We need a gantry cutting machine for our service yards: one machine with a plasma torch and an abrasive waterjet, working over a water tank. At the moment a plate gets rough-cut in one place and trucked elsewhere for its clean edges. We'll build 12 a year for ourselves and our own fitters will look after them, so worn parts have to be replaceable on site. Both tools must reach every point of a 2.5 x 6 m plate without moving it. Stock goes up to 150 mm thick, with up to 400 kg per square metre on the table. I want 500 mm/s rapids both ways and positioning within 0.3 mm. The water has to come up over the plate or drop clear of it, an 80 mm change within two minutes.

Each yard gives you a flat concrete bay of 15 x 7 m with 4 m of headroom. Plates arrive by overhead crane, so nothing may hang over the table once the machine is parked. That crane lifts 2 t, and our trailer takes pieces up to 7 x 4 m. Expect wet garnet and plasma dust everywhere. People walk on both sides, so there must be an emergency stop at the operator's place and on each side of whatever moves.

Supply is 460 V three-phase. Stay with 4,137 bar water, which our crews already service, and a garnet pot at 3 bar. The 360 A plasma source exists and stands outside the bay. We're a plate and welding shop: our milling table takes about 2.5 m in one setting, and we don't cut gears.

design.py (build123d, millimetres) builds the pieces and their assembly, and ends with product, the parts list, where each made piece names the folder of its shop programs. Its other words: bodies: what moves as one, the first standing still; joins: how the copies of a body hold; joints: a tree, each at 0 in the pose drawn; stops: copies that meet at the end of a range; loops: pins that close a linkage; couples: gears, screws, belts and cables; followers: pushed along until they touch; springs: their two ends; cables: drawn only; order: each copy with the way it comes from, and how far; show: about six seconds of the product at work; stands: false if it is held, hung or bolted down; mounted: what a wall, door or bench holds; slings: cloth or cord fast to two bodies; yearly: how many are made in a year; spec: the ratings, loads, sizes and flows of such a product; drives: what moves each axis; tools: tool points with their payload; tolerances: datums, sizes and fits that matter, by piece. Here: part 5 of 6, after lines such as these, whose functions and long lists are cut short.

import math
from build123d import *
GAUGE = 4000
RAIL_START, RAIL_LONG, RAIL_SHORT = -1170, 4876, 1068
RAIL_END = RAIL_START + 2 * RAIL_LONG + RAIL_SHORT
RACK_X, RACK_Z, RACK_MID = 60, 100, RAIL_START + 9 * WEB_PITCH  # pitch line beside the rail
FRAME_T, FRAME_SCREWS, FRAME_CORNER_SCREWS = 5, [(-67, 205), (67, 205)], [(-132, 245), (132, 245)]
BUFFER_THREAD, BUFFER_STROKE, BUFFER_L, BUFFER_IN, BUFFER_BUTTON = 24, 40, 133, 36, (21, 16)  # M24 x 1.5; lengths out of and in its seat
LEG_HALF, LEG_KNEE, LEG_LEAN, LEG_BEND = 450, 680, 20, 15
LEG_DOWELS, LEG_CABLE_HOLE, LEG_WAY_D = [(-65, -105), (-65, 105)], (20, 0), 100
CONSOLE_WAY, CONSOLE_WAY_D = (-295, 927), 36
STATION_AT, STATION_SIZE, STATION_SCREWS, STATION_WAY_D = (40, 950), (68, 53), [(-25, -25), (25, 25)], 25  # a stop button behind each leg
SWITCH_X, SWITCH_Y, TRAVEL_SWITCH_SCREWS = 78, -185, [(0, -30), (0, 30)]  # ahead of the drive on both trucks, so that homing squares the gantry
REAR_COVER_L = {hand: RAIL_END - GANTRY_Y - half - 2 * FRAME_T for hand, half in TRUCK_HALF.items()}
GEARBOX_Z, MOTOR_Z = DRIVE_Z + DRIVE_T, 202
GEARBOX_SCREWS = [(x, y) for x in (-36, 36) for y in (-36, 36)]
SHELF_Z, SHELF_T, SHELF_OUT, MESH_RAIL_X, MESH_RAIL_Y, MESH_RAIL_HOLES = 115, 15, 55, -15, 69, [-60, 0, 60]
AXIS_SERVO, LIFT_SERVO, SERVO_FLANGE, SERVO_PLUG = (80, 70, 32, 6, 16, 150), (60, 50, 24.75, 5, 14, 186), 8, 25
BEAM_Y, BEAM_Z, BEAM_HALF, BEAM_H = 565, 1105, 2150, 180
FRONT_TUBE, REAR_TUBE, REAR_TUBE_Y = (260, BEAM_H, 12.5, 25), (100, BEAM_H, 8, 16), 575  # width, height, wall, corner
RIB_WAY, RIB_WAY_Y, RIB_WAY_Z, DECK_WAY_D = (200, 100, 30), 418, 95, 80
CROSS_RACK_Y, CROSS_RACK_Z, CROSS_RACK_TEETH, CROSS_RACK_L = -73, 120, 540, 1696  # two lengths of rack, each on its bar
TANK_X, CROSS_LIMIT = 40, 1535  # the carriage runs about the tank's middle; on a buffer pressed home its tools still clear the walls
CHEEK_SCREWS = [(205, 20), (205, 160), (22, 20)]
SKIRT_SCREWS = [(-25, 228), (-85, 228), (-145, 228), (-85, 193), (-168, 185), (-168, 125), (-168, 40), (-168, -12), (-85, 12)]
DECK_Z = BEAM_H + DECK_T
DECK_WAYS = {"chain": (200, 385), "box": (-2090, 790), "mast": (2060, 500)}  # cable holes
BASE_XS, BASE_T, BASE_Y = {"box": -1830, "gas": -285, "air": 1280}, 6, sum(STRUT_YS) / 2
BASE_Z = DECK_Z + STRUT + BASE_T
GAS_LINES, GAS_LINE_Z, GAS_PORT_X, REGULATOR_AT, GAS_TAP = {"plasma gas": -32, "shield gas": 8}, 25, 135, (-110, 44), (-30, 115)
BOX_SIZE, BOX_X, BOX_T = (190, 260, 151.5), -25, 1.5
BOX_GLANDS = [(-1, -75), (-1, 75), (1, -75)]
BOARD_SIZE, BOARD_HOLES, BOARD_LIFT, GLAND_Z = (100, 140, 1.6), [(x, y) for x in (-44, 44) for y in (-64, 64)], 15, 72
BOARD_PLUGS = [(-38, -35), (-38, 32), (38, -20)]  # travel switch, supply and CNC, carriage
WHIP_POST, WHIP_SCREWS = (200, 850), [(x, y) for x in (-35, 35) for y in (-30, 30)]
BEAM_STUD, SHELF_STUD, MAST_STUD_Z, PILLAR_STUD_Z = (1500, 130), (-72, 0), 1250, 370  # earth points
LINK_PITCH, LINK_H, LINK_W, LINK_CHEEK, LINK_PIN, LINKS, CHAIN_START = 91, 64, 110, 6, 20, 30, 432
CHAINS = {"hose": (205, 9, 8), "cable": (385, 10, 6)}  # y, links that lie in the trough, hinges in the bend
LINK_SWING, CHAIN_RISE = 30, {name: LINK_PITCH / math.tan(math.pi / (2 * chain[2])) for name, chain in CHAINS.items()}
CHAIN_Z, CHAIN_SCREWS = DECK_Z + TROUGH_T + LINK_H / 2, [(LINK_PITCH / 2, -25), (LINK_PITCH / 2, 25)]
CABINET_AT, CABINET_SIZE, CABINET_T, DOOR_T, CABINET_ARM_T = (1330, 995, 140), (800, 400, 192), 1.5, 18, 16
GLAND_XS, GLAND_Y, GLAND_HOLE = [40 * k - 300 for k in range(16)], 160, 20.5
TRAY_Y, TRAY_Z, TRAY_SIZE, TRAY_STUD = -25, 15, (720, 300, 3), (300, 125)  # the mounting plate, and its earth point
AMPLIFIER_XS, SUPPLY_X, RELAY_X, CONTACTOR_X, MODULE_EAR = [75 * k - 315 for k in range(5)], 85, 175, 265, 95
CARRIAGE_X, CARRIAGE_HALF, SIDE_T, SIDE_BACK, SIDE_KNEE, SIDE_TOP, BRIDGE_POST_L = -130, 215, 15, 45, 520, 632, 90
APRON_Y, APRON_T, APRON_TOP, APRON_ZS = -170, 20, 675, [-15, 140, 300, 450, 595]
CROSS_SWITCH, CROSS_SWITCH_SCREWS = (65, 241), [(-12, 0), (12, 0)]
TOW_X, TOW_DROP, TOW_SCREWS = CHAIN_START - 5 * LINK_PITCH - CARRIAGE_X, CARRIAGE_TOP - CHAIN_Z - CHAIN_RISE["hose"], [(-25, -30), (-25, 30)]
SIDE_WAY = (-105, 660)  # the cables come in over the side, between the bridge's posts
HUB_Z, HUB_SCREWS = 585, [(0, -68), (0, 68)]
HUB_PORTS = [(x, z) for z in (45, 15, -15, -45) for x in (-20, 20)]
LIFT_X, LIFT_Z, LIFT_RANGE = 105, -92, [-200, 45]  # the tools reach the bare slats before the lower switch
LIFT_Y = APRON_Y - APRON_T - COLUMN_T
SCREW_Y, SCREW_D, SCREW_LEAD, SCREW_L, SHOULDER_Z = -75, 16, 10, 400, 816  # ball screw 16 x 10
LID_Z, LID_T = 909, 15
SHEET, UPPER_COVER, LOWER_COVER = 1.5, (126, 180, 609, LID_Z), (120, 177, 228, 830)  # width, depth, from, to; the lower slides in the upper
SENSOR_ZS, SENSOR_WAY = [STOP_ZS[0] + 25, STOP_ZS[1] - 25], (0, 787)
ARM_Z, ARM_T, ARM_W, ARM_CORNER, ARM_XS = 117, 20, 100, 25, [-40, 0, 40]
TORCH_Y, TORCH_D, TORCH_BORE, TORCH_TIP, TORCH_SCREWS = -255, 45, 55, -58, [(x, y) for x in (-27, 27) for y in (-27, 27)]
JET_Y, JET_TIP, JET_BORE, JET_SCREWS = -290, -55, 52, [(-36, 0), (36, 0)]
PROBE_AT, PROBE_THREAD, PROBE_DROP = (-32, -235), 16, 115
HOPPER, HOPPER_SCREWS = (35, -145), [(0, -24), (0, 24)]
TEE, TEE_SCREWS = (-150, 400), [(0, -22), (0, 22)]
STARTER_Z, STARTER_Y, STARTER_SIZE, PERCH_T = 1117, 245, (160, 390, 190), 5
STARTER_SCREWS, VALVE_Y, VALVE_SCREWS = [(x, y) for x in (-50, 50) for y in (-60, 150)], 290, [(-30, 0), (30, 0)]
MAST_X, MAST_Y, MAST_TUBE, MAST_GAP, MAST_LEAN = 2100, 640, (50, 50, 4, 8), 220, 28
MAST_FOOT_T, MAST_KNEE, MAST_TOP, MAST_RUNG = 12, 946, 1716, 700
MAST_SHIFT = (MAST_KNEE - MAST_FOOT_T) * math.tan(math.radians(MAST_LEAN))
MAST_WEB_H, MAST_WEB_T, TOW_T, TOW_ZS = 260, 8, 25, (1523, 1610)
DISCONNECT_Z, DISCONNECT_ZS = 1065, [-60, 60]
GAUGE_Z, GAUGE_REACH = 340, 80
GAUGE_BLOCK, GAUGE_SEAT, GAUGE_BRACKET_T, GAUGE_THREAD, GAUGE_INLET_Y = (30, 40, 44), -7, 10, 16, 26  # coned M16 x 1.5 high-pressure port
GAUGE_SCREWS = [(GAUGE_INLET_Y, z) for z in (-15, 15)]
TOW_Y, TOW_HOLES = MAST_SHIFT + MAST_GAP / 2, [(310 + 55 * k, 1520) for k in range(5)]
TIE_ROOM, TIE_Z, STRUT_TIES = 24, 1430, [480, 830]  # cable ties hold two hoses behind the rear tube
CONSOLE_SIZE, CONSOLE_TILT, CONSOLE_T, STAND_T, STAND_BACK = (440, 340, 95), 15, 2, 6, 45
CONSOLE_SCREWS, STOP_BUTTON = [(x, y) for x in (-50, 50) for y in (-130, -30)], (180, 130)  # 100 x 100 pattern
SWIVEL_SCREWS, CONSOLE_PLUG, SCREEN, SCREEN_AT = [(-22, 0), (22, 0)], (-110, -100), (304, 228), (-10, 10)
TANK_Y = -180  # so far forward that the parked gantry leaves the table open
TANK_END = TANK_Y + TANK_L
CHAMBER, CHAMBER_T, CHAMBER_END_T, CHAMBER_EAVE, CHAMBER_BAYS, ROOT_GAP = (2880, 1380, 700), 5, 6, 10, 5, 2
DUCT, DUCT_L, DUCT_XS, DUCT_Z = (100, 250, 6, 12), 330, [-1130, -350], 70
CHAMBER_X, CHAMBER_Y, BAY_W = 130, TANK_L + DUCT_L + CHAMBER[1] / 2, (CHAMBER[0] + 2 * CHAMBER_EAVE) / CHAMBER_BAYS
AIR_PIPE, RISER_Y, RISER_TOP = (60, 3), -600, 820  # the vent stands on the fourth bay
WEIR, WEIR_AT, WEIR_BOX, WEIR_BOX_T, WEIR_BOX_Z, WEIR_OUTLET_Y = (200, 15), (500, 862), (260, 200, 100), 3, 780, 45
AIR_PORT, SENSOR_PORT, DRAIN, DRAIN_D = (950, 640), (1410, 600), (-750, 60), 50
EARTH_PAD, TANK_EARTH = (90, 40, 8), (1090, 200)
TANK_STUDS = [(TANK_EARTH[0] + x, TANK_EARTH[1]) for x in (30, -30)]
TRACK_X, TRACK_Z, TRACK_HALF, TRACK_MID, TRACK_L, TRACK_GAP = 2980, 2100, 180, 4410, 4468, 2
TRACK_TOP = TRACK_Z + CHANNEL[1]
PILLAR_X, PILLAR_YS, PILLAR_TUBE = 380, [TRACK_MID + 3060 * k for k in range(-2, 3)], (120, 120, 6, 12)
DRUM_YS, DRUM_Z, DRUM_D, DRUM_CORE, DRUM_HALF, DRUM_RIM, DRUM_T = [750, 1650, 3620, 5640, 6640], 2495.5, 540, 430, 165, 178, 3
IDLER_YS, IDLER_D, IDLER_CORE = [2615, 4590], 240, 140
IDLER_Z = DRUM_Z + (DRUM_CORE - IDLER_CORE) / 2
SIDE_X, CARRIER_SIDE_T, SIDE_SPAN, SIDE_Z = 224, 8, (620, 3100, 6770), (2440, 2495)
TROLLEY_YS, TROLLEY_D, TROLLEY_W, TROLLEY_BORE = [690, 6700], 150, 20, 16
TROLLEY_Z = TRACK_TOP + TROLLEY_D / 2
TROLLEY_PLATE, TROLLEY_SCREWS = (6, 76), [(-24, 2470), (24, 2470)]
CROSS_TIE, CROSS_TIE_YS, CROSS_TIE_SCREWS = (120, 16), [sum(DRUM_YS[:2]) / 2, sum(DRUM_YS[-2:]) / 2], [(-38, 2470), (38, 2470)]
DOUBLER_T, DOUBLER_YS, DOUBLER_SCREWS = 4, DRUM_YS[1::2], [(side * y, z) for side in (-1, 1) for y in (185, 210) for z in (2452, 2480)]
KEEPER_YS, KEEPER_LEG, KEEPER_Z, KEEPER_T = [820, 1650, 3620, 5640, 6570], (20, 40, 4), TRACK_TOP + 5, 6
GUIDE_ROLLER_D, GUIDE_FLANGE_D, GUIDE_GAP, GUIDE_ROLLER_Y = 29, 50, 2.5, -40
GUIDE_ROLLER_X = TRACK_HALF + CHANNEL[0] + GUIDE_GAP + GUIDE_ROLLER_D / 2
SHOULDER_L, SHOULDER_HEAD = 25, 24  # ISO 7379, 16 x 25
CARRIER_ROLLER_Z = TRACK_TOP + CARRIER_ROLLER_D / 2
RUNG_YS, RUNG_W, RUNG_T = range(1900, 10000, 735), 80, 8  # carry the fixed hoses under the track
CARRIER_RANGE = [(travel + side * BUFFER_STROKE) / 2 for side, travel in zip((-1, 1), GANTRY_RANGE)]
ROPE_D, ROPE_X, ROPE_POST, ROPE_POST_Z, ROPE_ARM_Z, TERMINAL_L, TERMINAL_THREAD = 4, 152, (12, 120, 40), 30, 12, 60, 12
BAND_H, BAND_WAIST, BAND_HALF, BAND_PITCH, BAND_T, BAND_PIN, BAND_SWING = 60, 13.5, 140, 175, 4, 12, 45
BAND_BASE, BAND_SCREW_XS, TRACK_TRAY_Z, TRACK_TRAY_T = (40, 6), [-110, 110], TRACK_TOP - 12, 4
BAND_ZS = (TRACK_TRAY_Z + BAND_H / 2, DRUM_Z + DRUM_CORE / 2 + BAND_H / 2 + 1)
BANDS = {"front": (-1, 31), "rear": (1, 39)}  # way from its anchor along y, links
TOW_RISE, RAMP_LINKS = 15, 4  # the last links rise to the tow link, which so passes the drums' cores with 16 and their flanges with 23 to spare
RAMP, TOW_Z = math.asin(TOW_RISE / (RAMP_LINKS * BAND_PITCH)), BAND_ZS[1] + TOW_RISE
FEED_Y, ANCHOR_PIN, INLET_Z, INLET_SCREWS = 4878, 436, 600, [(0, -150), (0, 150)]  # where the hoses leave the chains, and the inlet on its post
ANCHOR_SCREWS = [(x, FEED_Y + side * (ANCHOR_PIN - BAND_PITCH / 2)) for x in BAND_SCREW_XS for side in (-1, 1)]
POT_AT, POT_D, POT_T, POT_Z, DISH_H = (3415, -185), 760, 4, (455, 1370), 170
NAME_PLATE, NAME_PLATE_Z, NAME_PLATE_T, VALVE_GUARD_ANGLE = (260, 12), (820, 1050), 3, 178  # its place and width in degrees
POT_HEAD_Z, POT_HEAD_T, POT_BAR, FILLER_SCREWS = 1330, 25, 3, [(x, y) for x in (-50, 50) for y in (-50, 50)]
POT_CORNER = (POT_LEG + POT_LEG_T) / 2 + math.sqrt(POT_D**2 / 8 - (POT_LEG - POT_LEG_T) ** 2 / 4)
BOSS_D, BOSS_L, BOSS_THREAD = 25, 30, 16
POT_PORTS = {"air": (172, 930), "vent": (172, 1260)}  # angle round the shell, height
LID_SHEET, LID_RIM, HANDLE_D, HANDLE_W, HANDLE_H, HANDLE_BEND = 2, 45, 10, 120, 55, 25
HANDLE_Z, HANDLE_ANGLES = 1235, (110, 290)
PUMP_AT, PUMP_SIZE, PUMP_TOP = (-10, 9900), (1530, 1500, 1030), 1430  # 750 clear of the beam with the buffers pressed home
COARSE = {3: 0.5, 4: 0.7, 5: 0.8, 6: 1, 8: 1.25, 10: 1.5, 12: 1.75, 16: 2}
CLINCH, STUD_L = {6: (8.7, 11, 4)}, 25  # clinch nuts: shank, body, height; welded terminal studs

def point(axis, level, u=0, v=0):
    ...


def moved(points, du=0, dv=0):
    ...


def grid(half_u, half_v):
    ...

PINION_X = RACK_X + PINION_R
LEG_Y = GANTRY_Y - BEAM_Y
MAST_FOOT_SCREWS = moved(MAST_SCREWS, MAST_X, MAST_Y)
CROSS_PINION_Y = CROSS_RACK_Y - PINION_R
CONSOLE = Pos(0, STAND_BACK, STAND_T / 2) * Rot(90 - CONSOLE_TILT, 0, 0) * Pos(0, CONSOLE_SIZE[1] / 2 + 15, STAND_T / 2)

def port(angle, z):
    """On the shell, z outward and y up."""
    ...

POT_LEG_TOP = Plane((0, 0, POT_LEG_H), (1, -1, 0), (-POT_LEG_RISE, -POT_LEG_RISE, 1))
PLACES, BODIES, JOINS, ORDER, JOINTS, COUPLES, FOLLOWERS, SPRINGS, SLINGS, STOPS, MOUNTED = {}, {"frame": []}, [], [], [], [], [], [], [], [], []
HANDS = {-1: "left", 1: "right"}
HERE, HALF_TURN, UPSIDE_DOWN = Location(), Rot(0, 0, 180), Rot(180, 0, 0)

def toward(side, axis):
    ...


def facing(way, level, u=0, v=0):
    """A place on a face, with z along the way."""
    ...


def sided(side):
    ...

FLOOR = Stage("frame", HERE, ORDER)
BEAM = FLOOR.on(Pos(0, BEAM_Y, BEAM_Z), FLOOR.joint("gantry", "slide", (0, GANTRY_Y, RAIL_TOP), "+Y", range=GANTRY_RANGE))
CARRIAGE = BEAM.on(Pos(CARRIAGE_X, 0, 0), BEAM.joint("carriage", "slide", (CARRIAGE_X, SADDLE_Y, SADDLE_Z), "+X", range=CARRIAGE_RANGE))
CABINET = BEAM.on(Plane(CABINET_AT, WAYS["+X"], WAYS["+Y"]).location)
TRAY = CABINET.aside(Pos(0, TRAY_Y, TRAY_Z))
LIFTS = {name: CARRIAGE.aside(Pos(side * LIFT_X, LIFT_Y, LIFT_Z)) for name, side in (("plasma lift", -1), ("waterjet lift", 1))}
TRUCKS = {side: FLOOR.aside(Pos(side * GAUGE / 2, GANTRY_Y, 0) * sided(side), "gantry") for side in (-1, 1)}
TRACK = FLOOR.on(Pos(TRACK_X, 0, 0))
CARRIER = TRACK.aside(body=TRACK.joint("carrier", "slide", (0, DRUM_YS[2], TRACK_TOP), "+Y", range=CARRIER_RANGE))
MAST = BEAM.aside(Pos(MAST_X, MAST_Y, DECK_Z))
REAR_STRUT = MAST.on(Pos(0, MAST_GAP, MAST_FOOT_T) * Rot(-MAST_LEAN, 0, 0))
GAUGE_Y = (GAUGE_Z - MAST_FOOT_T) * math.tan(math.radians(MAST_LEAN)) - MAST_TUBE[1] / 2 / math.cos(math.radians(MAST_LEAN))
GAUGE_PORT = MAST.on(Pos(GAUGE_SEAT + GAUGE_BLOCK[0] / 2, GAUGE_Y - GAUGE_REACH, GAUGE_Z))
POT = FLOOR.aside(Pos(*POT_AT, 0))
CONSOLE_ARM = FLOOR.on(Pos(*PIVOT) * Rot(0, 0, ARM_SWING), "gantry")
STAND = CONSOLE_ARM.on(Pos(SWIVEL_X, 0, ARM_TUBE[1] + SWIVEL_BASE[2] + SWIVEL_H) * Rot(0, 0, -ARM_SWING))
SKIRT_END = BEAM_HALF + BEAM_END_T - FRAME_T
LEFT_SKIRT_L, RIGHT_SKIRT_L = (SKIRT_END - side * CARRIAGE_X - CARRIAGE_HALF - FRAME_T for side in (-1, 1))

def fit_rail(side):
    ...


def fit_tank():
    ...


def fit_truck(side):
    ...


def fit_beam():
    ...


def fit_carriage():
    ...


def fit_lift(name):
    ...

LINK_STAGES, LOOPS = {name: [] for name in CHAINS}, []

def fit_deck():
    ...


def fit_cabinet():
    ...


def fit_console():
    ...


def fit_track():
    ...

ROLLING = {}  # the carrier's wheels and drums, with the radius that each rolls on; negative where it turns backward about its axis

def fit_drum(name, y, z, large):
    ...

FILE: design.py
def fit_carrier():
    axles = [(y, DRUM_Z) for y in DRUM_YS] + [(y, IDLER_Z) for y in IDLER_YS]
    face, rows = SIDE_X + CARRIER_SIDE_T, lambda ys, screws: [spot for y in ys for spot in moved(screws, y)]
    for s in (-1, 1):
        side, out, inward = CARRIER.aside(), toward(s, "X"), toward(-s, "X")
        place = Pos(s * (SIDE_X + CARRIER_SIDE_T / 2), 0, 0)
        halves = side.put("Front carrier side", place)
        halves = halves + side.put("Rear carrier side", place, "+Y", weld=halves)
        for y in KEEPER_YS:
            leg = side.put("Keeper leg", Pos(s * face, y, KEEPER_Z + KEEPER_T) * sided(s) * Rot(90, 0, 0), out, weld=[halves[y > SIDE_SPAN[1]]])
            side.put("Keeper foot", Pos(s * GUIDE_ROLLER_X, y, KEEPER_Z + KEEPER_T / 2), "-Z", weld=leg)
        side.put("Wheel bracket", [Pos(s * (SIDE_X - TROLLEY_PLATE[0] / 2), y, 0) for y in TROLLEY_YS], inward)
        side.screws("Button screw M8x16", out, s * face, rows(TROLLEY_YS, TROLLEY_SCREWS))
        side.put("Side doubler", [Pos(s * (SIDE_X - DOUBLER_T / 2), y, 0) for y in DOUBLER_YS], inward)
        side.screws("Button screw M6x12", out, s * face, rows(DOUBLER_YS, DOUBLER_SCREWS))
        wheels = [("Carrier wheel", SIDE_X - TROLLEY_PLATE[0], y, TROLLEY_Z, TROLLEY_PLATE[0]) for y in TROLLEY_YS]
        wheels += [("Carrier roller", face, y, CARRIER_ROLLER_Z, KEEPER_LEG[2]) for y in KEEPER_YS[1:-1]]
        for k, (piece, x, y, z, t) in enumerate(wheels, 1):
            hub = side.on(facing(inward, s * x, y, z))
            wheel = hub.joint(f"carrier {HANDS[s]} wheel {k}", "hinge", (0, 0, 14.5), "+Z")
            hub.on(body=wheel).put(piece, Pos(0, 0, 14.5))
            hub.put("Shoulder screw", travel=50)
            hub.screws("Jam nut M12", "-Z", -t)
            ROLLING[wheel] = s * (z - TRACK_TOP)
        CARRIER.fit(f"carrier side {s + 2}", side, out, 100)
        if s < 0:
            CARRIER.put("Carrier tie", [Pos(0, y, CROSS_TIE_SCREWS[0][1]) for y in CROSS_TIE_YS], "+X")
            for k, (y, z) in enumerate(axles):
                fit_drum(f"drum {k + 1}", y, z, y in DRUM_YS)
        CARRIER.screws("Button screw M8x20", out, s * face, rows(CROSS_TIE_YS, CROSS_TIE_SCREWS))
        CARRIER.screws("Hex bolt M10x30", out, s * face, axles)
    TRACK.fit("carrier", CARRIER, "+Z", 300)
    for s in (-1, 1):
        screws = []
        for k, y in enumerate(KEEPER_YS, 1):
            foot = TRACK.on(facing("-Z", KEEPER_Z, s * GUIDE_ROLLER_X, y + GUIDE_ROLLER_Y), "carrier")
            foot.on(body=foot.joint(f"carrier {HANDS[s]} guide roller {k}", "hinge", (0, 0, SHOULDER_L / 2), "+Z")).put("Guide roller", travel=30)
            screws += foot.put("Shoulder screw", travel=50)
            foot.screws("Jam nut M12", "-Z", -KEEPER_T)
    STOPS.extend({"joint": "carrier", "at": CARRIER_RANGE[end], "between": [screws[-end], f"Track stop-{end + 1}"]} for end in (0, 1))


def band_bends(name, travel):
    """The angles of a long chain's hinges when the gantry has gone so far: along the tray, round a half circle and back to the tow link."""
    side, count = BANDS[name]
    r = (BAND_ZS[1] - BAND_ZS[0]) / 2
    tow = side * (BEAM_Y + MAST_Y + TOW_Y + travel - FEED_Y) + BAND_PITCH / 2 - ANCHOR_PIN - RAMP_LINKS * BAND_PITCH * (1 - math.cos(RAMP))
    lying = (count * BAND_PITCH - math.pi * r + tow) / 2

    def spot(along):
        turn = min(max((along - lying) / r, 0), math.pi)
        return min(along, lying) + r * math.sin(turn) - max(along - lying - math.pi * r, 0), r - r * math.cos(turn)

    for _ in range(6):  # links are chords, so the bend stands a little farther out than its arc would
        along, pins = 0, [(0, 0)]
        for _ in range(count):
            for _ in range(6):
                along += BAND_PITCH - math.dist(pins[-1], spot(along))
            pins.append(spot(along))
        lying += (tow - pins[-1][0]) / 2
    headings = [0] + [math.degrees(math.atan2(abs(b[1] - a[1]), b[0] - a[0])) for a, b in zip(pins, pins[1:])]
    return [round(after - before, 4) for before, after in zip(headings, headings[1:])]


BAND_STAGES = {name: [] for name in BANDS}


def fit_long_chains():
    tow = TRACK.on(Pos(0, BEAM_Y + MAST_Y + TOW_Y, TOW_Z), "gantry")
    tow.put("Long chain end link", Rot(0, 0, 90) * UPSIDE_DOWN * Pos(-BAND_PITCH / 2, 0, 0), "+Y")
    tow.screws("Button screw M8x20", "-Z", BAND_H / 2 - BAND_BASE[1], [(x, 0) for x in BAND_SCREW_XS])
    anchors = {name: TRACK.on(Pos(0, FEED_Y + side * (ANCHOR_PIN - BAND_PITCH), BAND_ZS[0]) * Rot(0, 0, 90 * side)) for name, (side, _) in BANDS.items()}
    for anchor in anchors.values():
        anchor.put("Long chain end link")
    TRACK.screws("Button screw M8x20", "+Z", TRACK_TRAY_Z + BAND_BASE[1], ANCHOR_SCREWS)
    TRACK.screws("Nut M8", "-Z", TRACK_TRAY_Z - TRACK_TRAY_T, ANCHOR_SCREWS)
    for name, link in anchors.items():
        reached = [k for travel in CARRIER_RANGE for k, bend in enumerate(band_bends(name, 2 * travel)) if bend]
        for k, bend in enumerate(band_bends(name, 0)):
            body = "frame" if k < min(reached) else "gantry"
            if min(reached) <= k < max(reached):
                body = link.joint(f"link of the {name} hose chain, {k + 1}", "hinge", (BAND_PITCH, 0, 0), "-Y", range=[-bend, BAND_SWING - bend], limp=True)
            elif k == max(reached):
                LOOPS.append({"between": [link.body, body], "at": link.spot(BAND_PITCH, 0, 0), "axis": link.way("+Y")})
            if k == BANDS[name][1] - RAMP_LINKS:
                bend -= math.degrees(RAMP)
            link = link.on(Pos(BAND_PITCH, 0, 0) * Rot(0, -bend, 0), body)
            BAND_STAGES[name].append(link)
            link.in_place("Long chain outer link" if k % 2 else "Long chain inner link", HERE, "opened")


def rope_ends(side):
    """The seats of a tow rope's terminals on the tow arm and on the tray, with z along the rope."""
    way = toward(side, "Y")
    arm = TRACK.on(facing(way, BEAM_Y + MAST_Y + TOW_Y + side * TOW_T / 2, ROPE_X, TOW_Z + BAND_H / 2 + ROPE_ARM_Z), "gantry")
    return arm, TRACK.on(facing(way, FEED_Y + side * ROPE_POST[1] / 2, ROPE_X, TRACK_TRAY_Z + ROPE_POST_Z))


def fit_ropes():
    for side in (-1, 1):
        for seat in rope_ends(side):
            seat.put("Rope terminal", travel=30)
    COUPLES.append({"follows": "carrier", "drive": "gantry", "ratio": 0.5, "cable": True})


def fit_mast():
    mast, lean = MAST, lambda z: (z - MAST_FOOT_T) * math.tan(math.radians(MAST_LEAN))
    struts = mast.put("Mast strut", [Pos(0, y, MAST_FOOT_T) * Rot(-MAST_LEAN, 0, 0) for y in (0, MAST_GAP)], weld=mast.put("Mast foot"))
    mast.put("Mast rung", Pos(0, lean(MAST_RUNG) + MAST_GAP / 2, MAST_RUNG) * Rot(-90, 0, 0), "-X", weld=struts)
    uprights = [mast.put("Mast upright", Pos(0, MAST_SHIFT + y, MAST_KNEE), weld=[strut])[0] for y, strut in zip((0, MAST_GAP), struts)]
    head = mast.on(Pos(0, TOW_Y, 0))
    for s, upright in zip((-1, 1), uprights):
        head.put("Mast sleeve", [facing("+X", -MAST_TUBE[0] / 2, s * MAST_GAP / 2, DISCONNECT_Z + z) for z in DISCONNECT_ZS], "+X", weld=[upright])
    head.put("Tow arm", way="+X", weld=head.put("Mast web", Pos(0, 0, MAST_TOP - 5), "-X", weld=uprights))
    mast.put("Gauge bracket", Pos(GAUGE_SEAT, GAUGE_Y, GAUGE_Z), "-Y", weld=struts[:1])
    head.screws("Terminal stud", "+X", MAST_TUBE[0] / 2, [(MAST_GAP / 2, MAST_STUD_Z)], weld=uprights[1:])
    GAUGE_PORT.put("Gauge block", way="+X")
    GAUGE_PORT.screws("Cap screw M5x40", "+X", GAUGE_BLOCK[0] / 2, GAUGE_SCREWS)
    JOINS.append(GAUGE_PORT.unit("-Y", 30, *[(piece, Rot(90, 0, 0)) for piece in ("Pressure gauge", "Gauge dial")]) + ["glue"])
    head.put("Disconnect", Pos(-MAST_TUBE[0] / 2, 0, DISCONNECT_Z), "-X")
    head.screws("Cap screw M8x60", "+X", MAST_TUBE[0] / 2, [(s * MAST_GAP / 2, DISCONNECT_Z + z) for s in (-1, 1) for z in DISCONNECT_ZS])
    head.in_place("Cable tie", Pos(0, MAST_GAP / 2, TIE_Z), "tied", tie=uprights[1:])
    REAR_STRUT.in_place("Cable tie", [Pos(0, 0, z) for z in STRUT_TIES], "tied", tie=struts[1:])
    BEAM.fit("mast", mast, "+Z", 200)
    BEAM.screws("Cap screw M8x25", "+Z", DECK_Z + MAST_FOOT_T, MAST_FOOT_SCREWS)

def fit_pot():
    pot = POT
    shell = pot.put("Pot shell")
    dish = pot.put("Pot dish", Pos(0, 0, POT_Z[0] - DISH_H), "-Z", weld=shell)
    pot.put("Pot head", Pos(0, 0, POT_HEAD_Z), weld=shell)
    legs = []
    for k in range(4):
        corner = pot.on(Rot(0, 0, 90 * k) * Pos(-POT_CORNER, -POT_CORNER, 0))
        legs += corner.put("Pot leg", HERE, (-0.7, -0.7, 0), weld=shell)
        corner.put("Pot leg cap", POT_LEG_TOP.location, (-0.7, -0.7, 0), weld=legs[-1:])
    pot.on(Rot(0, 0, NAME_PLATE[0] - 180)).put("Name plate", way="-X", weld=shell)
    pot.on(port(VALVE_GUARD_ANGLE, POT_PORTS["vent"][1])).put("Valve guard", weld=shell)
    for k in (0, 2):
        MOUNTED.extend(pot.on(Rot(0, 0, 90 * k)).put("Pot skid", Pos(0, -POT_CORNER, 0), "-Y", weld=legs[k : k + 2]))
    ports = [(pot.on(port(*POT_PORTS["air"])), shell, "Air regulator"), (pot.on(port(*POT_PORTS["vent"])), shell, "Exhaust valve"), (pot.on(facing("-Z", POT_Z[0] - DISH_H)), dish, "Ball valve")]
    for mouth, wall, _ in ports:
        mouth.put("Port boss", travel=30, weld=wall)
    for angle in HANDLE_ANGLES:
        pot.on(port(angle, HANDLE_Z)).put("Pot handle", Pos(0, 0, -POT_T - 2) * Rot(0, 0, 90), weld=shell)
    for mouth, _, fitting in ports:
        mouth.put(fitting, Pos(0, 0, BOSS_L - 10), travel=30)
    pot.put("Filler valve", Pos(0, 0, POT_HEAD_Z), travel=150)
    pot.screws("Cap screw M8x20", "+Z", POT_HEAD_Z + 8, FILLER_SCREWS)
    lid = pot.aside(Pos(0, 0, POT_Z[1] + LID_SHEET))
    lid.put("Pot handle", [Pos(0, s * 200, 0) for s in (-1, 1)], weld=lid.put("Pot lid", UPSIDE_DOWN, rests=shell))
    pot.fit("pot lid", lid, "+Z", 100)
    FLOOR.fit("abrasive pot", pot, "+X", 900)
    MOUNTED.extend(legs)
    pump = FLOOR.put("Pump cabinet", Pos(*PUMP_AT, 0))
    FLOOR.put("Pump lid", Pos(*PUMP_AT, 0), travel=300, rests=pump)
    MOUNTED.extend(pump)


def fit_bellows():
    """Their end pleats are bonded to the frames: each is listed with the body that pulls it, and folds toward the other."""
    def hang(stage, name, place, way, frames, bodies):
        SLINGS.append(stage.on(body=bodies[1]).put(name, place, way, 300, glue=frames) + bodies)

    frames = lambda k: [f"Rail bellows frame-{k}", f"Truck bellows frame-{k}"]
    for side, front in ((-1, 1), (1, 3)):
        hang(FLOOR, f"Folding way cover bellows front {HANDS[side]}", Pos(side * GAUGE / 2, RAIL_START + FRAME_T, 0), "+Z", frames(front), ["frame", "gantry"])
        hang(FLOOR, f"Folding way cover bellows rear {HANDS[side]}", Pos(side * GAUGE / 2, RAIL_END - FRAME_T - REAR_COVER_L[HANDS[side]], 0), "+Z", frames(front + 1), ["frame", "gantry"])
    for k, s in enumerate((-1, 1), 1):
        out, cheek = toward(s, "X"), BEAM.aside()
        cheek.put("Beam cheek", Pos(s * (SKIRT_END + 1.5 * FRAME_T), 0, 0))
        cheek.put("Beam bellows frame", Pos(s * (SKIRT_END + FRAME_T / 2), 0, 0), toward(-s, "X"))
        cheek.screws("Button screw M5x10", out, s * (SKIRT_END + 2 * FRAME_T), SKIRT_SCREWS)
        BEAM.fit(f"beam cheek {k}", cheek, out, 40)
        BEAM.screws("Button screw M6x12", out, s * (SKIRT_END + 2 * FRAME_T), CHEEK_SCREWS)
        name, x = ("Folding way cover bellows left", -SKIRT_END) if s < 0 else ("Folding way cover bellows right", SKIRT_END - RIGHT_SKIRT_L)
        hang(BEAM, name, Pos(x, 0, 0), "-Y", [f"Beam bellows frame-{k}", f"Carriage bellows frame-{k}"], ["gantry", "carriage"])


for sign in HANDS:
    fit_rail(sign)
fit_tank()
for sign in HANDS:
    fit_truck(sign)
fit_beam()
fit_carriage()
for station in LIFTS:
    fit_lift(station)
fit_deck()
fit_cabinet()
fit_console()
fit_track()
fit_carrier()
fit_mast()
fit_long_chains()
fit_ropes()
fit_pot()
fit_bellows()


# Cables and hoses. A way is a list of (body, point, is a corner); corners are rounded to BEND diameters.
CABLES, BEND = [], 3.5
DARK, LIGHT, STAINLESS = "black rubber", "#c9c3bd plastic", "stainless steel"
EARTH = "#7fae2e plastic"
# The water line is tube on its fixed runs and spiral-wire hose in the long chains, and the arc lead shares a sleeve with the pilot lead,
# the starter's supply and the torch's coolant hoses; each is drawn as one line, without its tees and unions
SERVICES = {"mains": (18, DARK), "water": (10, STAINLESS), "control": (9, LIGHT), "arc": (22, DARK), "air": (10, "#2f5fb0 plastic"), "plasma gas": (14, "#58b070 plastic"),
            "shield gas": (14, "#b8503a plastic"), "garnet": (22, "#a5a5a0 plastic")}
PUMP_SIDE = PUMP_AT[0] + PUMP_SIZE[0] / 2
REAR_HOSES = {"plasma gas": -14, "garnet": 8}  # in the rear chain; where they lie across the mast's rear tube


def run(stage, *corners, shift=(0, 0, 0)):
    return [(stage.body, Vector(stage.spot(*(Vector(p) + shift))), True) for p in corners]


def loop(stage, *points, shift=(0, 0, 0)):
    return [(body, p, False) for body, p, _ in run(stage, *points, shift=shift)]


def cable(d, finish, *ways):
    way, through = sum(ways, []), []
    for (_, before, _), (body, at, corner), (_, after, _) in zip(way[:1] + way, way, way[1:] + way[-1:]):
        stations = [(at, (after - before).normalized())]
        if at != before and at != after:
            coming, going = (at - before).normalized(), (after - at).normalized()
            reach = min(BEND * d * math.tan(math.radians(coming.get_angle(going)) / 2), 0.95 * (at - before).length, 0.95 * (after - at).length)
            stations = [(at - coming * reach, coming), (at + going * reach, going)] if corner and reach > 1 else [(at, (coming + going).normalized())]
        through += [[body, [round(v, 1) for v in p], [round(v, 4) for v in heading]] for p, heading in stations]
    CABLES.append({"d": d, "finish": finish, "through": through})


def through_chain(name, lane):
    y = CHAINS[name][0] + lane
    links = [spot for link in LINK_STAGES[name] for spot in loop(link, (LINK_PITCH / 2, lane, 0))]
    return loop(BEAM, (CHAIN_START - LINK_PITCH, y, CHAIN_Z)) + links + loop(CARRIAGE, (TOW_X - 60, y, CHAIN_Z + CHAIN_RISE[name]))


def plug(x, side, z=61):
    """From a plug on the drive tray into the gap over (side -1) or under (1) the modules."""
    return run(TRAY, (x, side * 88, z), (x, side * 135, z))


def from_cabinet(k, x, y, z=RIB_WAY_Z):
    """From the plug at x through gland k and under the rear tube, then up between the tubes to a lane at y."""
    at = GLAND_XS[k]
    under = [(CABINET_AT[0] + at, y, level) for level in (CABINET_AT[2] - GLAND_Y, z)]
    return plug(x, 1) + run(CABINET, (at, GLAND_Y, 60)) + run(BEAM, *under)


def under_rear_tube(k):
    x = -1662 - 14 * k
    return run(BEAM, (x, 790 + 14 * k, 60), (x, 790 + 14 * k, -45), (x, 553, -45), (x, 553, 61))


def lay_ropes():
    r = (DRUM_CORE + ROPE_D) / 2
    for side, y in ((-1, DRUM_YS[0]), (1, DRUM_YS[-1])):
        arm, post = rope_ends(side)
        turns = [(math.sin(a), math.cos(a)) for a in map(math.radians, range(0, 181, 30))]
        drum = [[CARRIER.body, CARRIER.spot(ROPE_X, y + side * r * s, DRUM_Z + r * c), CARRIER.way((0, side * c, -s))] for s, c in turns]
        start, end = ([seat.body, seat.spot(0, 0, TERMINAL_L), seat.way(way)] for seat, way in ((arm, "+Z"), (post, "-Z")))
        CABLES.append({"d": ROPE_D, "finish": STAINLESS, "through": [start, *drum, end]})


def lay_service(name):
    """From the source, under the track, through a long chain and along the tow arm; then down the mast to the deck."""
    k, post, d = list(SERVICES).index(name) - 4, PILLAR_YS[1], SERVICES[name][0]
    band = "rear" if name in REAR_HOSES else "front"
    x, low, side = 26 * k, TRACK_Z + RUNG_T + d / 2, BANDS[band][0]
    if name == "water":
        way = run(FLOOR.on(Pos(0, RAIL_END + 500, 0)), (PUMP_SIDE, 0, 300), (PUMP_SIDE + 120, 0, 300), (PUMP_SIDE + 120, 0, 20), (TRACK_X + PILLAR_X, 0, 20), (TRACK_X + PILLAR_X, 150, 45))
        way += run(TRACK.on(Pos(0, PILLAR_YS[-1] - 70, 0)), (PILLAR_X, 0, 45), (PILLAR_X, 0, 2040), (x, 0, 2040), (x, -260, low))
    elif name == "garnet":
        way = run(POT, (0, 0, 212), (0, 0, 140), (-330, 130, 14), (-950, 200, 14), (-950, 1000, 14))
        way += run(TRACK.on(Pos(0, post - 74, 0)), (150, -150, 26), (420, -150, 50), (420, 0, 90), (420, 0, 1960), (310, 0, 2070), (150, 0, 2070), (x, 0, 2150), (x, 400, low))
    else:
        way = run(TRACK.on(Pos(0, post + 138 + 16 * k, 0)), (PILLAR_X, 0, INLET_Z + 130), (PILLAR_X, 0, 2040), (x, 0, 2040), (x, 300, low))
    way += run(TRACK, (x, FEED_Y - 60 * side, low), (x, FEED_Y + 60, BAND_ZS[0])) + loop(TRACK, (x, FEED_Y + side * (ANCHOR_PIN - BAND_PITCH / 2), BAND_ZS[0]))
    way += [spot for link in BAND_STAGES[band] for spot in loop(link, (BAND_PITCH / 2, -side * x, -8))]
    lane, top, spread = TRACK_X - MAST_X + x, TOW_Z - BEAM_Z - DECK_Z, (6 * k, 14 * (k % 2), 7 * k)
    arm = MAST.on(Pos(0, TOW_Y, 0))
    way += loop(arm, (lane, side * 46, top + 22), (lane - 30, side * 45, top + 90)) + loop(arm, (520, side * 52, 1560), (250, side * 87, 1585), shift=spread)
    deck = run(BEAM, (1950, 778 + 18 * k, DECK_Z + 40), (1800, 785 + 18 * k, DECK_Z + 12))
    if name == "mains":
        box = MAST.on(Pos(-80, TOW_Y, DISCONNECT_Z))
        return way + run(box, (170, -60, 400), (130, 0, 280), (0, 0, 230), (0, 0, 112.5))
    if name in REAR_HOSES:
        x, back = REAR_HOSES[name], (MAST_TUBE[1] + TIE_ROOM) / 2
        upright = MAST.on(Pos(x, MAST_SHIFT + MAST_GAP + back, 0))
        return way + run(upright, (0, 0, 1590 + x), (0, 0, MAST_KNEE - 9)) + run(REAR_STRUT, (x, back, 150 + x), (-90, back, 80 + x)) + deck
    way += loop(MAST, (85, 455, 1450), (62, 465, 1170), (62, 425, 840), (62, 290, 540), (62, 200, 300), shift=spread)
    if name == "control":
        x, y = DECK_WAYS["mast"]
        return way + run(BEAM, (MAST_X + 50, y + 90, 300), (x + 18, y, 264), (x + 18, y, 95), (1850, 490, 95)) + from_cabinet(12, RELAY_X + 12, 490)[::-1]
    return way + run(BEAM, (MAST_X + 62, 778 + 18 * k, DECK_Z + 40)) + deck


def lay_hoses():
    plasma, jet, deck = LIFTS["plasma lift"], LIFTS["waterjet lift"], DECK_Z + 12
    torch, head, gas = plasma.on(body="plasma lift"), jet.on(body="waterjet lift"), BEAM.on(Pos(BASE_XS["gas"], BASE_Y, BASE_Z))
    to_chain = lambda lane, x: run(BEAM, (x, CHAINS["hose"][0] + lane, CHAIN_Z)) + through_chain("hose", lane)
    bow = lambda lane: loop(CARRIAGE, (-254, 205, 668), (-431, 205, 660), (-535, 205, 754), (-468, 205, 875), (-320, 215, 955), shift=(lane / 2, lane, lane / 3))
    for name in ("mains", "control"):
        cable(*SERVICES[name], lay_service(name))
    cable(6.35, STAINLESS, run(MAST, (44, 214, 279)), run(GAUGE_PORT, (70, 90, 0), (70, GAUGE_INLET_Y, 0), (GAUGE_BLOCK[0], GAUGE_INLET_Y, 0)))
    rear = STARTER_Y + STARTER_SIZE[1] / 2 + 15
    cable(*SERVICES["arc"], lay_service("arc"), run(BEAM, (300, 767, deck), (90, 767, 250), (90, 560, 240)), to_chain(4, 90), bow(4), run(plasma, (-45, rear + 110, 1150), (-45, rear, 1167)))
    for name, lane, side, y in (("plasma gas", -32, -1, -40), ("shield gas", -16, 1, -22)):
        outlet = (-GAS_PORT_X, GAS_LINES[name], GAS_LINE_Z)
        inlet = (GAS_PORT_X, *(REGULATOR_AT if side < 0 else outlet[1:]))
        cable(*SERVICES[name], lay_service(name), run(gas, (855, y, -33), (355, y, -33), (225, inlet[1], inlet[2]), inlet))
        out = run(gas, outlet, (outlet[0] - 70, *outlet[1:]), (-330 + lane, -70, 10))
        cable(*SERVICES[name], out, to_chain(lane, BASE_XS["gas"] - 330 + lane), bow(lane), run(plasma, (side * 54, VALVE_Y + 125, 1085), (side * 54, VALVE_Y + 60, 1092)))
    cable(10, DARK, run(gas, (-GAS_PORT_X, *GAS_TAP), (-GAS_PORT_X - 45, *GAS_TAP), (-GAS_PORT_X - 45, *REGULATOR_AT), (-72, *REGULATOR_AT)))
    air = BEAM.on(Pos(BASE_XS["air"], BASE_Y, BASE_Z + 160))
    cable(*SERVICES["air"], lay_service("air"), run(air, (440, -20, -193), (440, 0, 0), (350, 0, 0)))
    over = lambda lane: run(CARRIAGE, (-40, 205 + lane, 676), (-40, 20, 676), (120, lane - 55, 676), (120, lane - 55, 900))
    cable(*SERVICES["air"], run(air, (-350, 0, 0), (-440, 0, 0), (-440, 0, -155), (-440, -250, -155)), run(BEAM, (125, 555, deck)), to_chain(-8, 125), over(-8),
          run(jet, (104, 60, 1000), (104, -60, 1000), (76, -100, 900)), loop(jet, (76, -100, 640)), loop(head, (150, -130, 380), (215, -220, 250), (130, -290, 190), (60, JET_Y, 185), (36, JET_Y, 185)))
    cable(*SERVICES["garnet"], lay_service("garnet"), run(BEAM, (520, 839, deck), (400, 740, 250), (60, 740, 275), (60, 560, 240)), to_chain(29, 60), over(29),
          run(jet, (15, 224, 1220), (HOPPER[0] - 14, HOPPER[1], 1220), (HOPPER[0] - 14, HOPPER[1], LID_Z + 220)))
    cable(9, "#d8d0b0 plastic", run(jet, (HOPPER[0] + 20, HOPPER[1], LID_Z + 18), (100, HOPPER[1], LID_Z + 18)), loop(jet, (100, -160, 600)),
          loop(head, (135, -190, 290), (190, -240, 220), (255, JET_Y, 140), (196, JET_Y, 68), (60, JET_Y, 25), (24, JET_Y, 25)))
    cable(4, SERVICES["air"][1], run(jet, (45, HOPPER[1] + 17, LID_Z + 30), (45, -113, LID_Z + 30), (88, -113, LID_Z + 30)), loop(jet, (88, -113, 640)),
          loop(head, (160, -140, 375), (222, -228, 242), (132, -292, 178), (60, JET_Y, 170), (36, JET_Y, 170)))  # the water valve's pilot air also starts the garnet
    elbow = BEAM.on(Pos(*WHIP_POST, DECK_Z + 158))
    cable(*SERVICES["water"], lay_service("water"), run(elbow, (560, -119, -146), (420, 0, -146), (90, 0, -146), (90, 0, 20), (19, 0, 20)))
    tee = head.on(Pos(LOWER_COVER[0] / 2 + 14, *TEE))
    cable(6.35, STAINLESS, loop(elbow, (0, 0, 58), (0, 0, 620), (-5, -55, 1110), (-20, -180, 1500), (-40, -400, 1800)),
          loop(CARRIAGE, (250, 80, 2300), (205, -270, 2030), (190, -380, 1700), (180, -405, 1200)), loop(tee, (0, -10, 400), (0, 0, 100), (0, 0, 32)))
    cable(6.35, STAINLESS, run(tee, (0, 0, -32), (0, 0, -80), (0, -60, -80)), run(head, (0, JET_Y, 320), (0, JET_Y, ARM_Z + ARM_T + 90)))
    outlet = STARTER_Y - STARTER_SIZE[1] / 2 - 25
    lead = lambda shift: loop(plasma, (-10, -190, 1140), (-60, -310, 1000), (-90, -295, 820), (-95, -165, 590), shift=shift) + loop(torch, (-125, -30, 420), (-150, 5, 300), (-140, -90, 250), (-100, -185, 340), shift=shift)
    cable(28, DARK, loop(plasma, (10, outlet, STARTER_Z + 62), (10, outlet - 60, STARTER_Z + 62)), lead((0, 0, 0)), loop(torch, (-45, -235, 385), (-5, TORCH_Y, 345), (0, TORCH_Y, TORCH_TIP + 358)))
    for k, side in enumerate((-1, 1)):
        valve = run(plasma, (side * 54, VALVE_Y - 60, 1092), (side * 54, VALVE_Y - 105, 1085), (-100 - 9 * k, VALVE_Y - 115, 1075), (-100 - 9 * k, 0, 1120))
        cable(8, "#4a4a48 plastic", valve, lead((-19, 8 * side, 0)), loop(torch, (-40, -235 + 8 * side, 415), (16, TORCH_Y + 14 * side, 360), (16, TORCH_Y + 14 * side, TORCH_TIP + 355)))


def lay_floor():
    """From the inlet round the end of the right rail: level control, work lead, earth and chamber air to the tank; feeder, feed water and
    start and stop circuit to the pump. Then air to the pot."""
    inlet, back = TRACK.on(Pos(PILLAR_X, PILLAR_YS[1] + 120, 0)), FLOOR.on(Pos(TANK_X, TANK_END, 0))
    stud = EARTH_PAD[2] + STUD_L
    to_tank = [(8, LIGHT, SENSOR_PORT, 88), (22, DARK, TANK_STUDS[0], stud), (8, EARTH, TANK_STUDS[1], stud), (19, SERVICES["air"][1], AIR_PORT, DUCT_L - 88)]
    for k, (d, finish, *end) in enumerate([*to_tank, (22, DARK), (19, "#2f5fb0 rubber"), (9, LIGHT)]):
        x, y, lane, far = 30 - 25 * (k % 2), 46 - 16 * k, 200 + 30 * k, RAIL_END + 220 + 40 * k
        way = run(inlet, (x, y, INLET_Z - 130), (x, y, 90), (lane, y, 80), (lane, 300, d / 2)) + run(TRACK, (PILLAR_X + lane, far, d / 2))
        if end:
            ((u, z), reach), beside, gap = end, CHAMBER_X + CHAMBER[0] / 2 + 50 + 35 * k, 245 - 35 * k
            way += run(back, (beside, far - TANK_END, d / 2), (beside, gap, d / 2), (u, gap, d / 2), (u, gap, z), (u, reach, z))
        else:
            way += run(FLOOR, (PUMP_SIDE + 120, far, d / 2), (PUMP_SIDE + 120, far, 300), (PUMP_SIDE, far, 300))
        cable(d, finish, way)
    (x, z), (u, v), coil = SENSOR_PORT, AIR_PORT, DUCT_L - 54
    vent = FLOOR.on(Pos(TANK_X + CHAMBER_X + BAY_W, TANK_Y + CHAMBER_Y + RISER_Y, RISER_TOP + 130))
    cable(6, LIGHT, run(back, (x, 76, z + 12), (x, 76, v + 100), (u, coil, v + 100), (u, coil, v + 62)))
    cable(6, LIGHT, run(back, (u - 16, coil, v + 42), (u - 100, coil, v + 42)), run(vent, (100, 0, 0), (40, 0, 0)))
    tail = back.on(Pos(WEIR_AT[0], WEIR_OUTLET_Y, 0))
    cable(60, DARK, run(tail, (0, 0, WEIR_BOX_Z - WEIR_BOX[1] / 2 - 90), (0, 0, 30), (-500, 100, 30)))  # overflow, to the floor drain
    to_pot = run(inlet, (-35, 30, INLET_Z - 130), (-35, 30, 90), (-200, 30, 70), (-200, -330, 5)) + run(POT, (70, 480, 5), (70, 390, 60), (70, 390, 930), (-140, 385, 930))
    cable(10, DARK, to_pot, run(POT.on(port(*POT_PORTS["air"])), (-70, 0, 230), (-28, 0, 230)))
    cable(8, EARTH, run(inlet, (-30, 5, INLET_Z - 130), (-30, 5, PILLAR_STUD_Z), (-30, stud - 60, PILLAR_STUD_Z)))


def lay_earth():
    """From the earth terminals of disconnect and contactor to a stud each on mast, tray, beam and carriage."""
    back = MAST.on(Pos(MAST_TUBE[0] / 2, MAST_SHIFT + MAST_GAP, MAST_STUD_Z))
    cable(6, EARTH, run(back, (-75, -60, DISCONNECT_Z + 112.5 - MAST_STUD_Z), (-75, -60, 0), (60, -60, 0), (60, 0, 0), (STUD_L, 0, 0)))
    cable(6, EARTH, run(TRAY, (TRAY_STUD[0], 88, 61), (*TRAY_STUD, 61), (*TRAY_STUD, STUD_L)))
    x, z = BEAM_STUD
    cable(7, EARTH, from_cabinet(15, CONTACTOR_X + 28, 515, z), run(BEAM, (x, 515, z), (x, REAR_TUBE_Y - EARTH_PAD[2] - STUD_L, z)))
    start = from_cabinet(13, CONTACTOR_X - 32, 360, 88) + run(BEAM, (185, 360, 88), (185, 360, CHAIN_Z))
    shelf = CARRIAGE.on(Pos(0, CROSS_PINION_Y - SHELF_STUD[0], CROSS_RACK_Z + SHELF_Z + SHELF_T))
    cable(7, EARTH, start, into_carriage(-1), run(CARRIAGE, (-120, -99, 642)), run(shelf, (0, 0, 330), (0, 0, STUD_L)))


def lay_power():
    box, (x, y) = MAST.on(Pos(-80, TOW_Y, DISCONNECT_Z)), DECK_WAYS["mast"]
    cable(13, DARK, run(box, (0, 0, -112.5), (0, 0, -190)), run(MAST, (-40, 95, 80)), run(BEAM, (x, y, 264), (x, y, 95), (1850, 470, 95)), from_cabinet(14, CONTACTOR_X + 14, 470)[::-1])
    cable(8, DARK, plug(CONTACTOR_X - 20, 1), plug(SUPPLY_X + 30, 1)[::-1])
    cable(6, LIGHT, plug(SUPPLY_X + 30, -1), plug(RELAY_X - 8, -1)[::-1])
    cable(6, LIGHT, plug(RELAY_X + 8, -1), plug(CONTACTOR_X - 20, -1)[::-1])
    for amplifier in AMPLIFIER_XS:
        cable(8, DARK, plug(CONTACTOR_X, -1, 68), plug(amplifier + 16, -1, 68)[::-1])
        cable(6, LIGHT, plug(RELAY_X, -1, 54), plug(amplifier - 16, -1, 54)[::-1])
    for side, k in ((-1, 0), (1, 4)):
        cable(11, LIGHT, from_cabinet(k, AMPLIFIER_XS[k], 345), run(BEAM, (side * 1850, 345, 95)), run(TRUCKS[side], (*LEG_CABLE_HOLE, BEAM_Z + 95), (*LEG_CABLE_HOLE, 800), (PINION_X, 0, 600)),
              run(TRUCKS[side].on(body=HANDS[side] + " mesh"), (PINION_X, 0, RACK_Z + MOTOR_Z + AXIS_SERVO[5] + SERVO_PLUG)))
    top = LIFT_Z + LID_Z + LIFT_SERVO[5] + SERVO_PLUG
    for k, side in enumerate((0, -1, 1)):
        lane = 14 * k - 21
        start = from_cabinet(k + 1, AMPLIFIER_XS[k + 1], 385 + lane) + run(BEAM, (DECK_WAYS["chain"][0], 385 + lane, 95), (DECK_WAYS["chain"][0], 385 + lane, CHAIN_Z))
        if side:
            end = run(CARRIAGE, (side * 7, -85, SIDE_WAY[1]), (side * 7, -85, top + 42), (side * 7, LIFT_Y + SCREW_Y, top + 42), (side * LIFT_X, LIFT_Y + SCREW_Y, top + 42), (side * LIFT_X, LIFT_Y + SCREW_Y, top))
        else:
            end = run(CARRIAGE, (0, CROSS_PINION_Y, SIDE_WAY[1])) + run(CARRIAGE.on(body="cross mesh"), (0, CROSS_PINION_Y, CROSS_RACK_Z + MOTOR_Z + AXIS_SERVO[5] + SERVO_PLUG))
        cable(11, LIGHT, start, into_carriage(k), end)


def into_carriage(k):
    lane, (y, z) = 14 * k - 21, SIDE_WAY
    bow = loop(CARRIAGE, (-220, 375, 560), (-340, 250, 590), (-355, 100, 595), (-320, -40, 635), (-245, y, z), (-190, y, z), shift=(0, 12 * (k % 2) - 6, 12 * (k // 2) - 6))
    return through_chain("cable", lane) + bow


def lay_signals():
    box, (x, y) = BEAM.on(Pos(BASE_XS["box"] + BOX_X, BASE_Y, BASE_Z)), DECK_WAYS["box"]
    travel, supply, carriage = (run(box, (*at, BOARD_LIFT + BOARD_SIZE[2]), (*at, 44), (side * 58, gland, GLAND_Z), (side * 165, gland, GLAND_Z)) for at, (side, gland) in zip(BOARD_PLUGS, BOX_GLANDS))
    drop = lambda k: run(BEAM, (x, y + 14 * k, 260), (x, y + 14 * k, 60)) + under_rear_tube(k)
    cable(9, LIGHT, supply, drop(0), run(BEAM, (-1400, 480, 95)), from_cabinet(6, SUPPLY_X - 30, 480)[::-1])
    to_switch = lambda side: run(TRUCKS[side], (0, -25, BEAM_Z + 95), (0, -25, 800), (SWITCH_X, -side * 270, 500), (SWITCH_X, -side * 270, 170), (SWITCH_X, side * (SWITCH_Y - 20), 170))
    cable(7, LIGHT, travel, drop(1), run(BEAM, (-1640, 435, 95)), to_switch(-1))
    cable(7, LIGHT, from_cabinet(5, AMPLIFIER_XS[4] + 16, LEG_Y - 25), to_switch(1))
    for k, side in enumerate(HANDS):
        (u, z), lane = STATION_AT, side * 8
        leg = run(TRUCKS[side], (u, lane, BEAM_Z + 95), (u, lane, z), (u, side * (LEG_HALF - 22), z))
        cable(7, DARK, from_cabinet(10 + k, RELAY_X + 4 * side, LEG_Y + 8), leg)
    across = run(BEAM, (-1560, 790, DECK_Z + 8), (-900, 790, DECK_Z + 8), (-800, 740, 235), (-800, 620, 235), (-700, 406, DECK_Z + 8), (100, 406, CHAIN_Z))
    cable(9, "#e0c020 plastic", carriage, across, into_carriage(3), run(CARRIAGE, (-110, -105, 660), (-80, APRON_Y + 9, HUB_Z), (-31, APRON_Y + 9, HUB_Z)))
    ports = [run(CARRIAGE, (u, APRON_Y + 26, HUB_Z + v), (u, APRON_Y + 55, HUB_Z + v)) for u, v in HUB_PORTS]
    for i, (name, lift) in enumerate(LIFTS.items()):
        for k, z in enumerate(SENSOR_ZS):
            s, top = 2 * k - 1, SENSOR_WAY[1]
            cable(3, DARK, ports[2 * k + i], run(lift, (2 * s, 90, top), (2 * s, -12, top), (14 * s, -12, top - 60), (14 * s, -12, z + 60), (14 * s, -4, z + 20), (8 * s, -4, z)))
    plasma, jet = LIFTS.values()
    cable(5, DARK, ports[4], run(CARRIAGE, (-120, -88, 650), (-CARRIAGE_HALF - 25, -88, 650), (-CARRIAGE_HALF - 15, CROSS_SWITCH[0], 560), (-CARRIAGE_HALF - 15, CROSS_SWITCH[0], CROSS_SWITCH[1] + 42)))
    cable(5, DARK, ports[5], run(plasma, (130, 200, 700), (110, 200, 1000), (110, VALVE_Y, 1094), (65, VALVE_Y, 1094)))
    for socket, lift, name, s, end in ((ports[6], plasma, "plasma lift", -1, (-68, TORCH_Y, 171)), (ports[7], jet, "waterjet lift", 1, (36, JET_Y, 200))):
        side = run(lift, (-s * 40, 150, 700), (-s * 20, 150, 860), (s * 100, 60, 860), (s * 100, -30, 860), (s * 70, -70, 760))
        cable(5, "#e0c020 plastic", socket, side, loop(lift, (s * 70, -70, 620)), loop(lift.on(body=name), (s * 120, -90, 330), (s * 180, -180, 150), (end[0] + s * 50, end[1], end[2] - 5), end))
    head, tip = jet.on(body="waterjet lift"), ARM_Z + ARM_T + 185
    cable(4, DARK, run(head, (*PROBE_AT, tip), (*PROBE_AT, tip + 35), (90, -260, tip + 35), (90, JET_Y, 206), (36, JET_Y, 206)))  # the probe shares the valve's plug
    x, y = PROBE_AT
    cable(4, SERVICES["air"][1], run(head, (x - 10, y, tip - 50), (-62, y, tip - 50), (-62, JET_Y, 185), (-36, JET_Y, 185)))  # and its air
    for k, (spot, z, target) in enumerate(((CONSOLE_PLUG, -18, SUPPLY_X), (STOP_BUTTON, CONSOLE_SIZE[2] - 39, RELAY_X - 12))):
        back = run(STAND.on(CONSOLE), (*spot, z), (*spot, -70)) + run(CONSOLE_ARM, (380, 52 + 12 * k, 110), (80, 52 + 12 * k, 110))
        (y, z), lane = (CONSOLE_WAY[0] + 10 * k - 5, CONSOLE_WAY[1]), 18 + 12 * k
        leg = run(TRUCKS[1], (200, y, z), (LEG_CABLE_HOLE[0], y, z), (LEG_CABLE_HOLE[0], lane, 980), (LEG_CABLE_HOLE[0], lane, BEAM_Z + 95))
        cable(9 - 2 * k, DARK, back, leg, from_cabinet(8 + k, target, LEG_Y + lane)[::-1])
    front = BEAM.on(Pos(BASE_XS["gas"] + 70, BASE_Y - 75, BASE_Z + 100))
    cable(7, DARK, from_cabinet(7, SUPPLY_X - 15, 403), run(BEAM, (220, 403, 95), (220, 403, 250), (220, 560, 215), (220, 645, DECK_Z + 4)),
          run(front, (0, -85, -142), (0, -85, 0), (0, 0, 0)))


lay_ropes()
lay_hoses()
lay_floor()
lay_earth()
lay_power()
lay_signals()


# Parts list
STEEL, STRONG, THIN, ALLOY, ALUMINIUM = "mild steel S235", "structural steel S355", "steel DC01", "alloy steel 42CrMo4", "aluminium 6061-T6"
YELLOW, BLACK, ORANGE, SLATE, GREY, PALE = "#f4d81c paint", "#1d1d1f paint", "#f0641a paint", "#2f3945 paint", "#55554f paint", "#b4b5b0 paint"
MADE = {
    (STEEL, YELLOW): ["Left outer plate", "Right outer plate", "Left inner plate", "Right inner plate", "Left slope plate", "Right slope plate",
                      "Leg end plate", "Leg rear plate", "Truck end plate", "Truck sill", "Leg cap", "Truck shelf", "Spring lug", "Truck end cover",
                      "Leg hatch", "Drive hood", "Hood roof", "Arm lug", "Beam rib", "Outrigger", "Beam end plate", "Beam foot", "Face bar", "Cross rack bar", "Cross stop", "Mast pad", "Deck",
                      "Chain trough", "Carriage shelf", "Mast foot", "Mast strut", "Mast upright", "Mast sleeve", "Mast rung", "Mast web", "Tow arm", "Gauge bracket", "Pot shell", "Pot dish",
                      "Pot lid", "Pot handle", "Pot leg", "Pot leg cap", "Name plate", "Valve guard", "Pot skid", "Port boss", "Cabinet arm"],
    (STRONG, YELLOW): ["Front tube", "Rear tube", "Pot head"],
    (STRONG, BLACK): ["Console stand"],
    (STEEL, BLACK): ["Tank floor", "Tank side", "Tank front", "Tank back", "Tank panel", "Panel sill", "Panel stile", "Bearer cleat", "Floor rib", "Wall stiffener", "Rail pad", "Beam cheek",
                     "Beam bellows frame", "Carriage bellows frame", "Chain bridge", "Whip foot", "Whip post", "Console arm", "Arm sleeve", "Arm end", "Pinion guard",
                     "Chamber floor", "Chamber front", "Chamber back", "Chamber web", "Chamber end", "Chamber roof", "Vent roof", "Manhole cover", "Water duct", "Air riser", "Overflow box"],
    (STEEL, "#77706c paint"): ["Rack bar", "Bellows guide", "Guide tab", "Bracket back", "Bracket foot", "Bracket rib", "Rail bellows frame", "Truck bellows frame"],
    (STEEL, GREY): ["Pillar", "Pillar foot", "Pillar arm", "Track channel", "Track rung", "Track tray", "Track stop", "Fish plate", "Rope post"],
    (STEEL, ORANGE): ["Front carrier side", "Rear carrier side", "Keeper leg", "Keeper foot", "Wheel bracket", "Carrier tie", "Side doubler",
                      "Drum shell", "Drum flange", "Drum disc", "Idler tube", "Idler flange", "Drum hub"],
    (STEEL, SLATE): ["Starter perch", "Perch gusset"],
    (STEEL, "zinc steel"): ["Left buffer rod", "Right buffer rod", "Left front buffer rod", "Right front buffer rod", "Trip cam", "Swivel base", "Drive tray", "Unit base", "Bearing cap", "Stop post"],
    (STEEL, "blackened steel"): ["Wheel spacer", "Bearing spacer", "Drum spindle"],
    (STEEL, "#6b6040 mill-scale steel"): ["Tank bearer", "Slat carrier", "Slat", "End slat"],
    (STEEL, "bright steel"): ["Bond lug", "Earth pad"],
    (STRONG, "zinc steel"): ["Rail hook"],
    ("rubber EPDM", "black rubber"): ["Manhole gasket"],
    (THIN, SLATE): ["Upper cover", "Upper cover side", "Lower cover", "Lower cover side", "Cover floor"],
    (THIN, PALE): ["Interface box"],
    (THIN, "#d9d4e4 paint"): ["Console housing"],
    (ALLOY, "ground steel"): ["Wheel"],
    (ALLOY, YELLOW): ["Axle"],

    (ALUMINIUM, "aluminium"): ["Drive plate", "Saddle", "Carriage apron", "Lift column", "Lift slide", "Nut block", "Bearing housing", "Motor plate", "Torch arm", "Jet arm", "Whip bar", "Deck strut", "Console swivel"],
    (ALUMINIUM, "#5a5a5c paint"): ["Carriage side"],
    ("acetal (POM)", "black plastic"): ["Rail scraper"],
    ("FR4", "green"): ["Interface board"],
}


def thread(male, axis, span, d, at=((0, 0),), pitch=None):
    return [{"male": male, "d": d, "pitch": pitch or COARSE[d], "from": point(axis, span[0], *p), "to": point(axis, span[1], *p)} for p in at]


def bought(name, finish, grams, threads=None, material="steel"):
    return {"bought": name, "material": material, "finish": finish, "grams": grams, **({"threads": threads} if threads else {})}


GEARBOX = "planetary gearbox 15:1, size 80, 7 arcmin, long output bearing, clamp hub, 110 N m"
AXIS_MOTOR = "AC servo motor 80 frame 1 kW 400 V, 3.2 N m, with multiturn encoder"
LIFT_MOTOR = "AC servo motor 60 frame 400 W 400 V, 1.27 N m, with multiturn encoder and 24 V holding brake"
BALL_SCREW = "ball screw and nut 16 x 10, thread 400 long, 10.8 kN"
ENERGY_CHAIN = "plastic energy chain, pitch 91, 110 x 64"
LONG_CHAIN = "steel hose carrier chain, pitch 175, 280 x 60"
CABINET_UNIT = "steel wall enclosure 800 x 400 x 210, IP66, with sealed door"
PROBE = "contact height probe 24 V, M16 x 1.5: air cylinder 12 x 40, 6 bar, with non-rotating rod, pilot valve, stroke sensor and feeler"
STATION = "emergency stop station 24 V, 2 NC, IP66, with rear cable gland"
PUMP = "intensifier pump 4,137 bar, 37 kW, 460 V, with dump valve"
CNC = "CNC panel computer 24 V with 15 inch touch screen"
STOP = "latching mushroom stop switch 24 V, 2 NC, on a yellow disc"
SPIGOT = thread(True, "Z", (0, -14), BOSS_THREAD, pitch=1.5)
BOUGHT = {
    "Folding way cover bellows front left": bought("way cover bellows 312 x 222, 150 pleats, front left", "#3c3d41 fabric", 2000, material="fabric"),
    "Folding way cover bellows front right": bought("way cover bellows 312 x 222, 150 pleats, front right", "#3c3d41 fabric", 2000, material="fabric"),
    "Folding way cover bellows rear left": bought("way cover bellows 312 x 222, 150 pleats, rear left", "#3c3d41 fabric", 7000, material="fabric"),
    "Folding way cover bellows rear right": bought("way cover bellows 312 x 222, 150 pleats, rear right", "#3c3d41 fabric", 7000, material="fabric"),
    "Folding way cover bellows left": bought("spark-proof way cover bellows 278 x 185, 72 pleats, left", "#3d4450 fabric", 2000, material="fabric"),
    "Folding way cover bellows right": bought("spark-proof way cover bellows 278 x 185, 72 pleats, right", "#3d4450 fabric", 2000, material="fabric"),
    "Crane rail": bought("crane rail ASCE 85, head machined, web drilled, 4,876 long", "grey steel", 205000),
    "Short crane rail": bought("crane rail ASCE 85, head machined, web drilled, 1,068 long", "grey steel", 45000),
    "Levelling anchor": bought("levelling jack screw M24 x 1.5 with floor anchor M12", "zinc steel", 260, thread(True, "Z", (36, 0), 24, pitch=1.5)),
    "Floor anchor": bought("wedge anchor M16 with nut and washer", "zinc steel", 100),
    "Rail clip": bought("forged rail clip for M12", "blackened steel", 330),
    "Rail rack": bought("rack module 2, 24 x 24, hardened and ground, matched set of 3 x 2,438", "ground steel", 29700),
    "Cross rack": bought("rack module 2, 24 x 24, hardened and ground, matched set of 2 x 1,696", "ground steel", 13800),
    "Buffer": bought("industrial shock absorber M24 x 1.5, stroke 40, 390 J, with lock nut", BLACK, 420, thread(True, "Z", (0, -BUFFER_IN), BUFFER_THREAD, pitch=1.5)),
    "Pinion": bought("pinion module 2, 25 teeth, bore 20 with keyway, hardened and ground", "ground steel", 330),
    "Scraper washer": bought("large washer 6.4 x 18 x 1.6", "zinc steel", 3),
    "Pinion washer": bought("shaft end washer 6.6 x 28 x 2", "zinc steel", 9),
    "Gearbox": bought(GEARBOX, "blackened steel", 2800, thread(False, "Z", (GEARBOX_Z, GEARBOX_Z + 12), 6, GEARBOX_SCREWS) + thread(False, "Z", (MOTOR_Z, MOTOR_Z - 14), 6, grid(AXIS_SERVO[2], AXIS_SERVO[2]))),
    "Gearbox output": bought(GEARBOX, "ground steel", 1100, thread(False, "Z", (-10.5, 6), 6)),
    "Gearbox input": bought(GEARBOX, "ground steel", 250),
    "Axis servo": bought(AXIS_MOTOR, "black paint", 2600, material="aluminium"),
    "Axis servo rotor": bought(AXIS_MOTOR, "ground steel", 800),
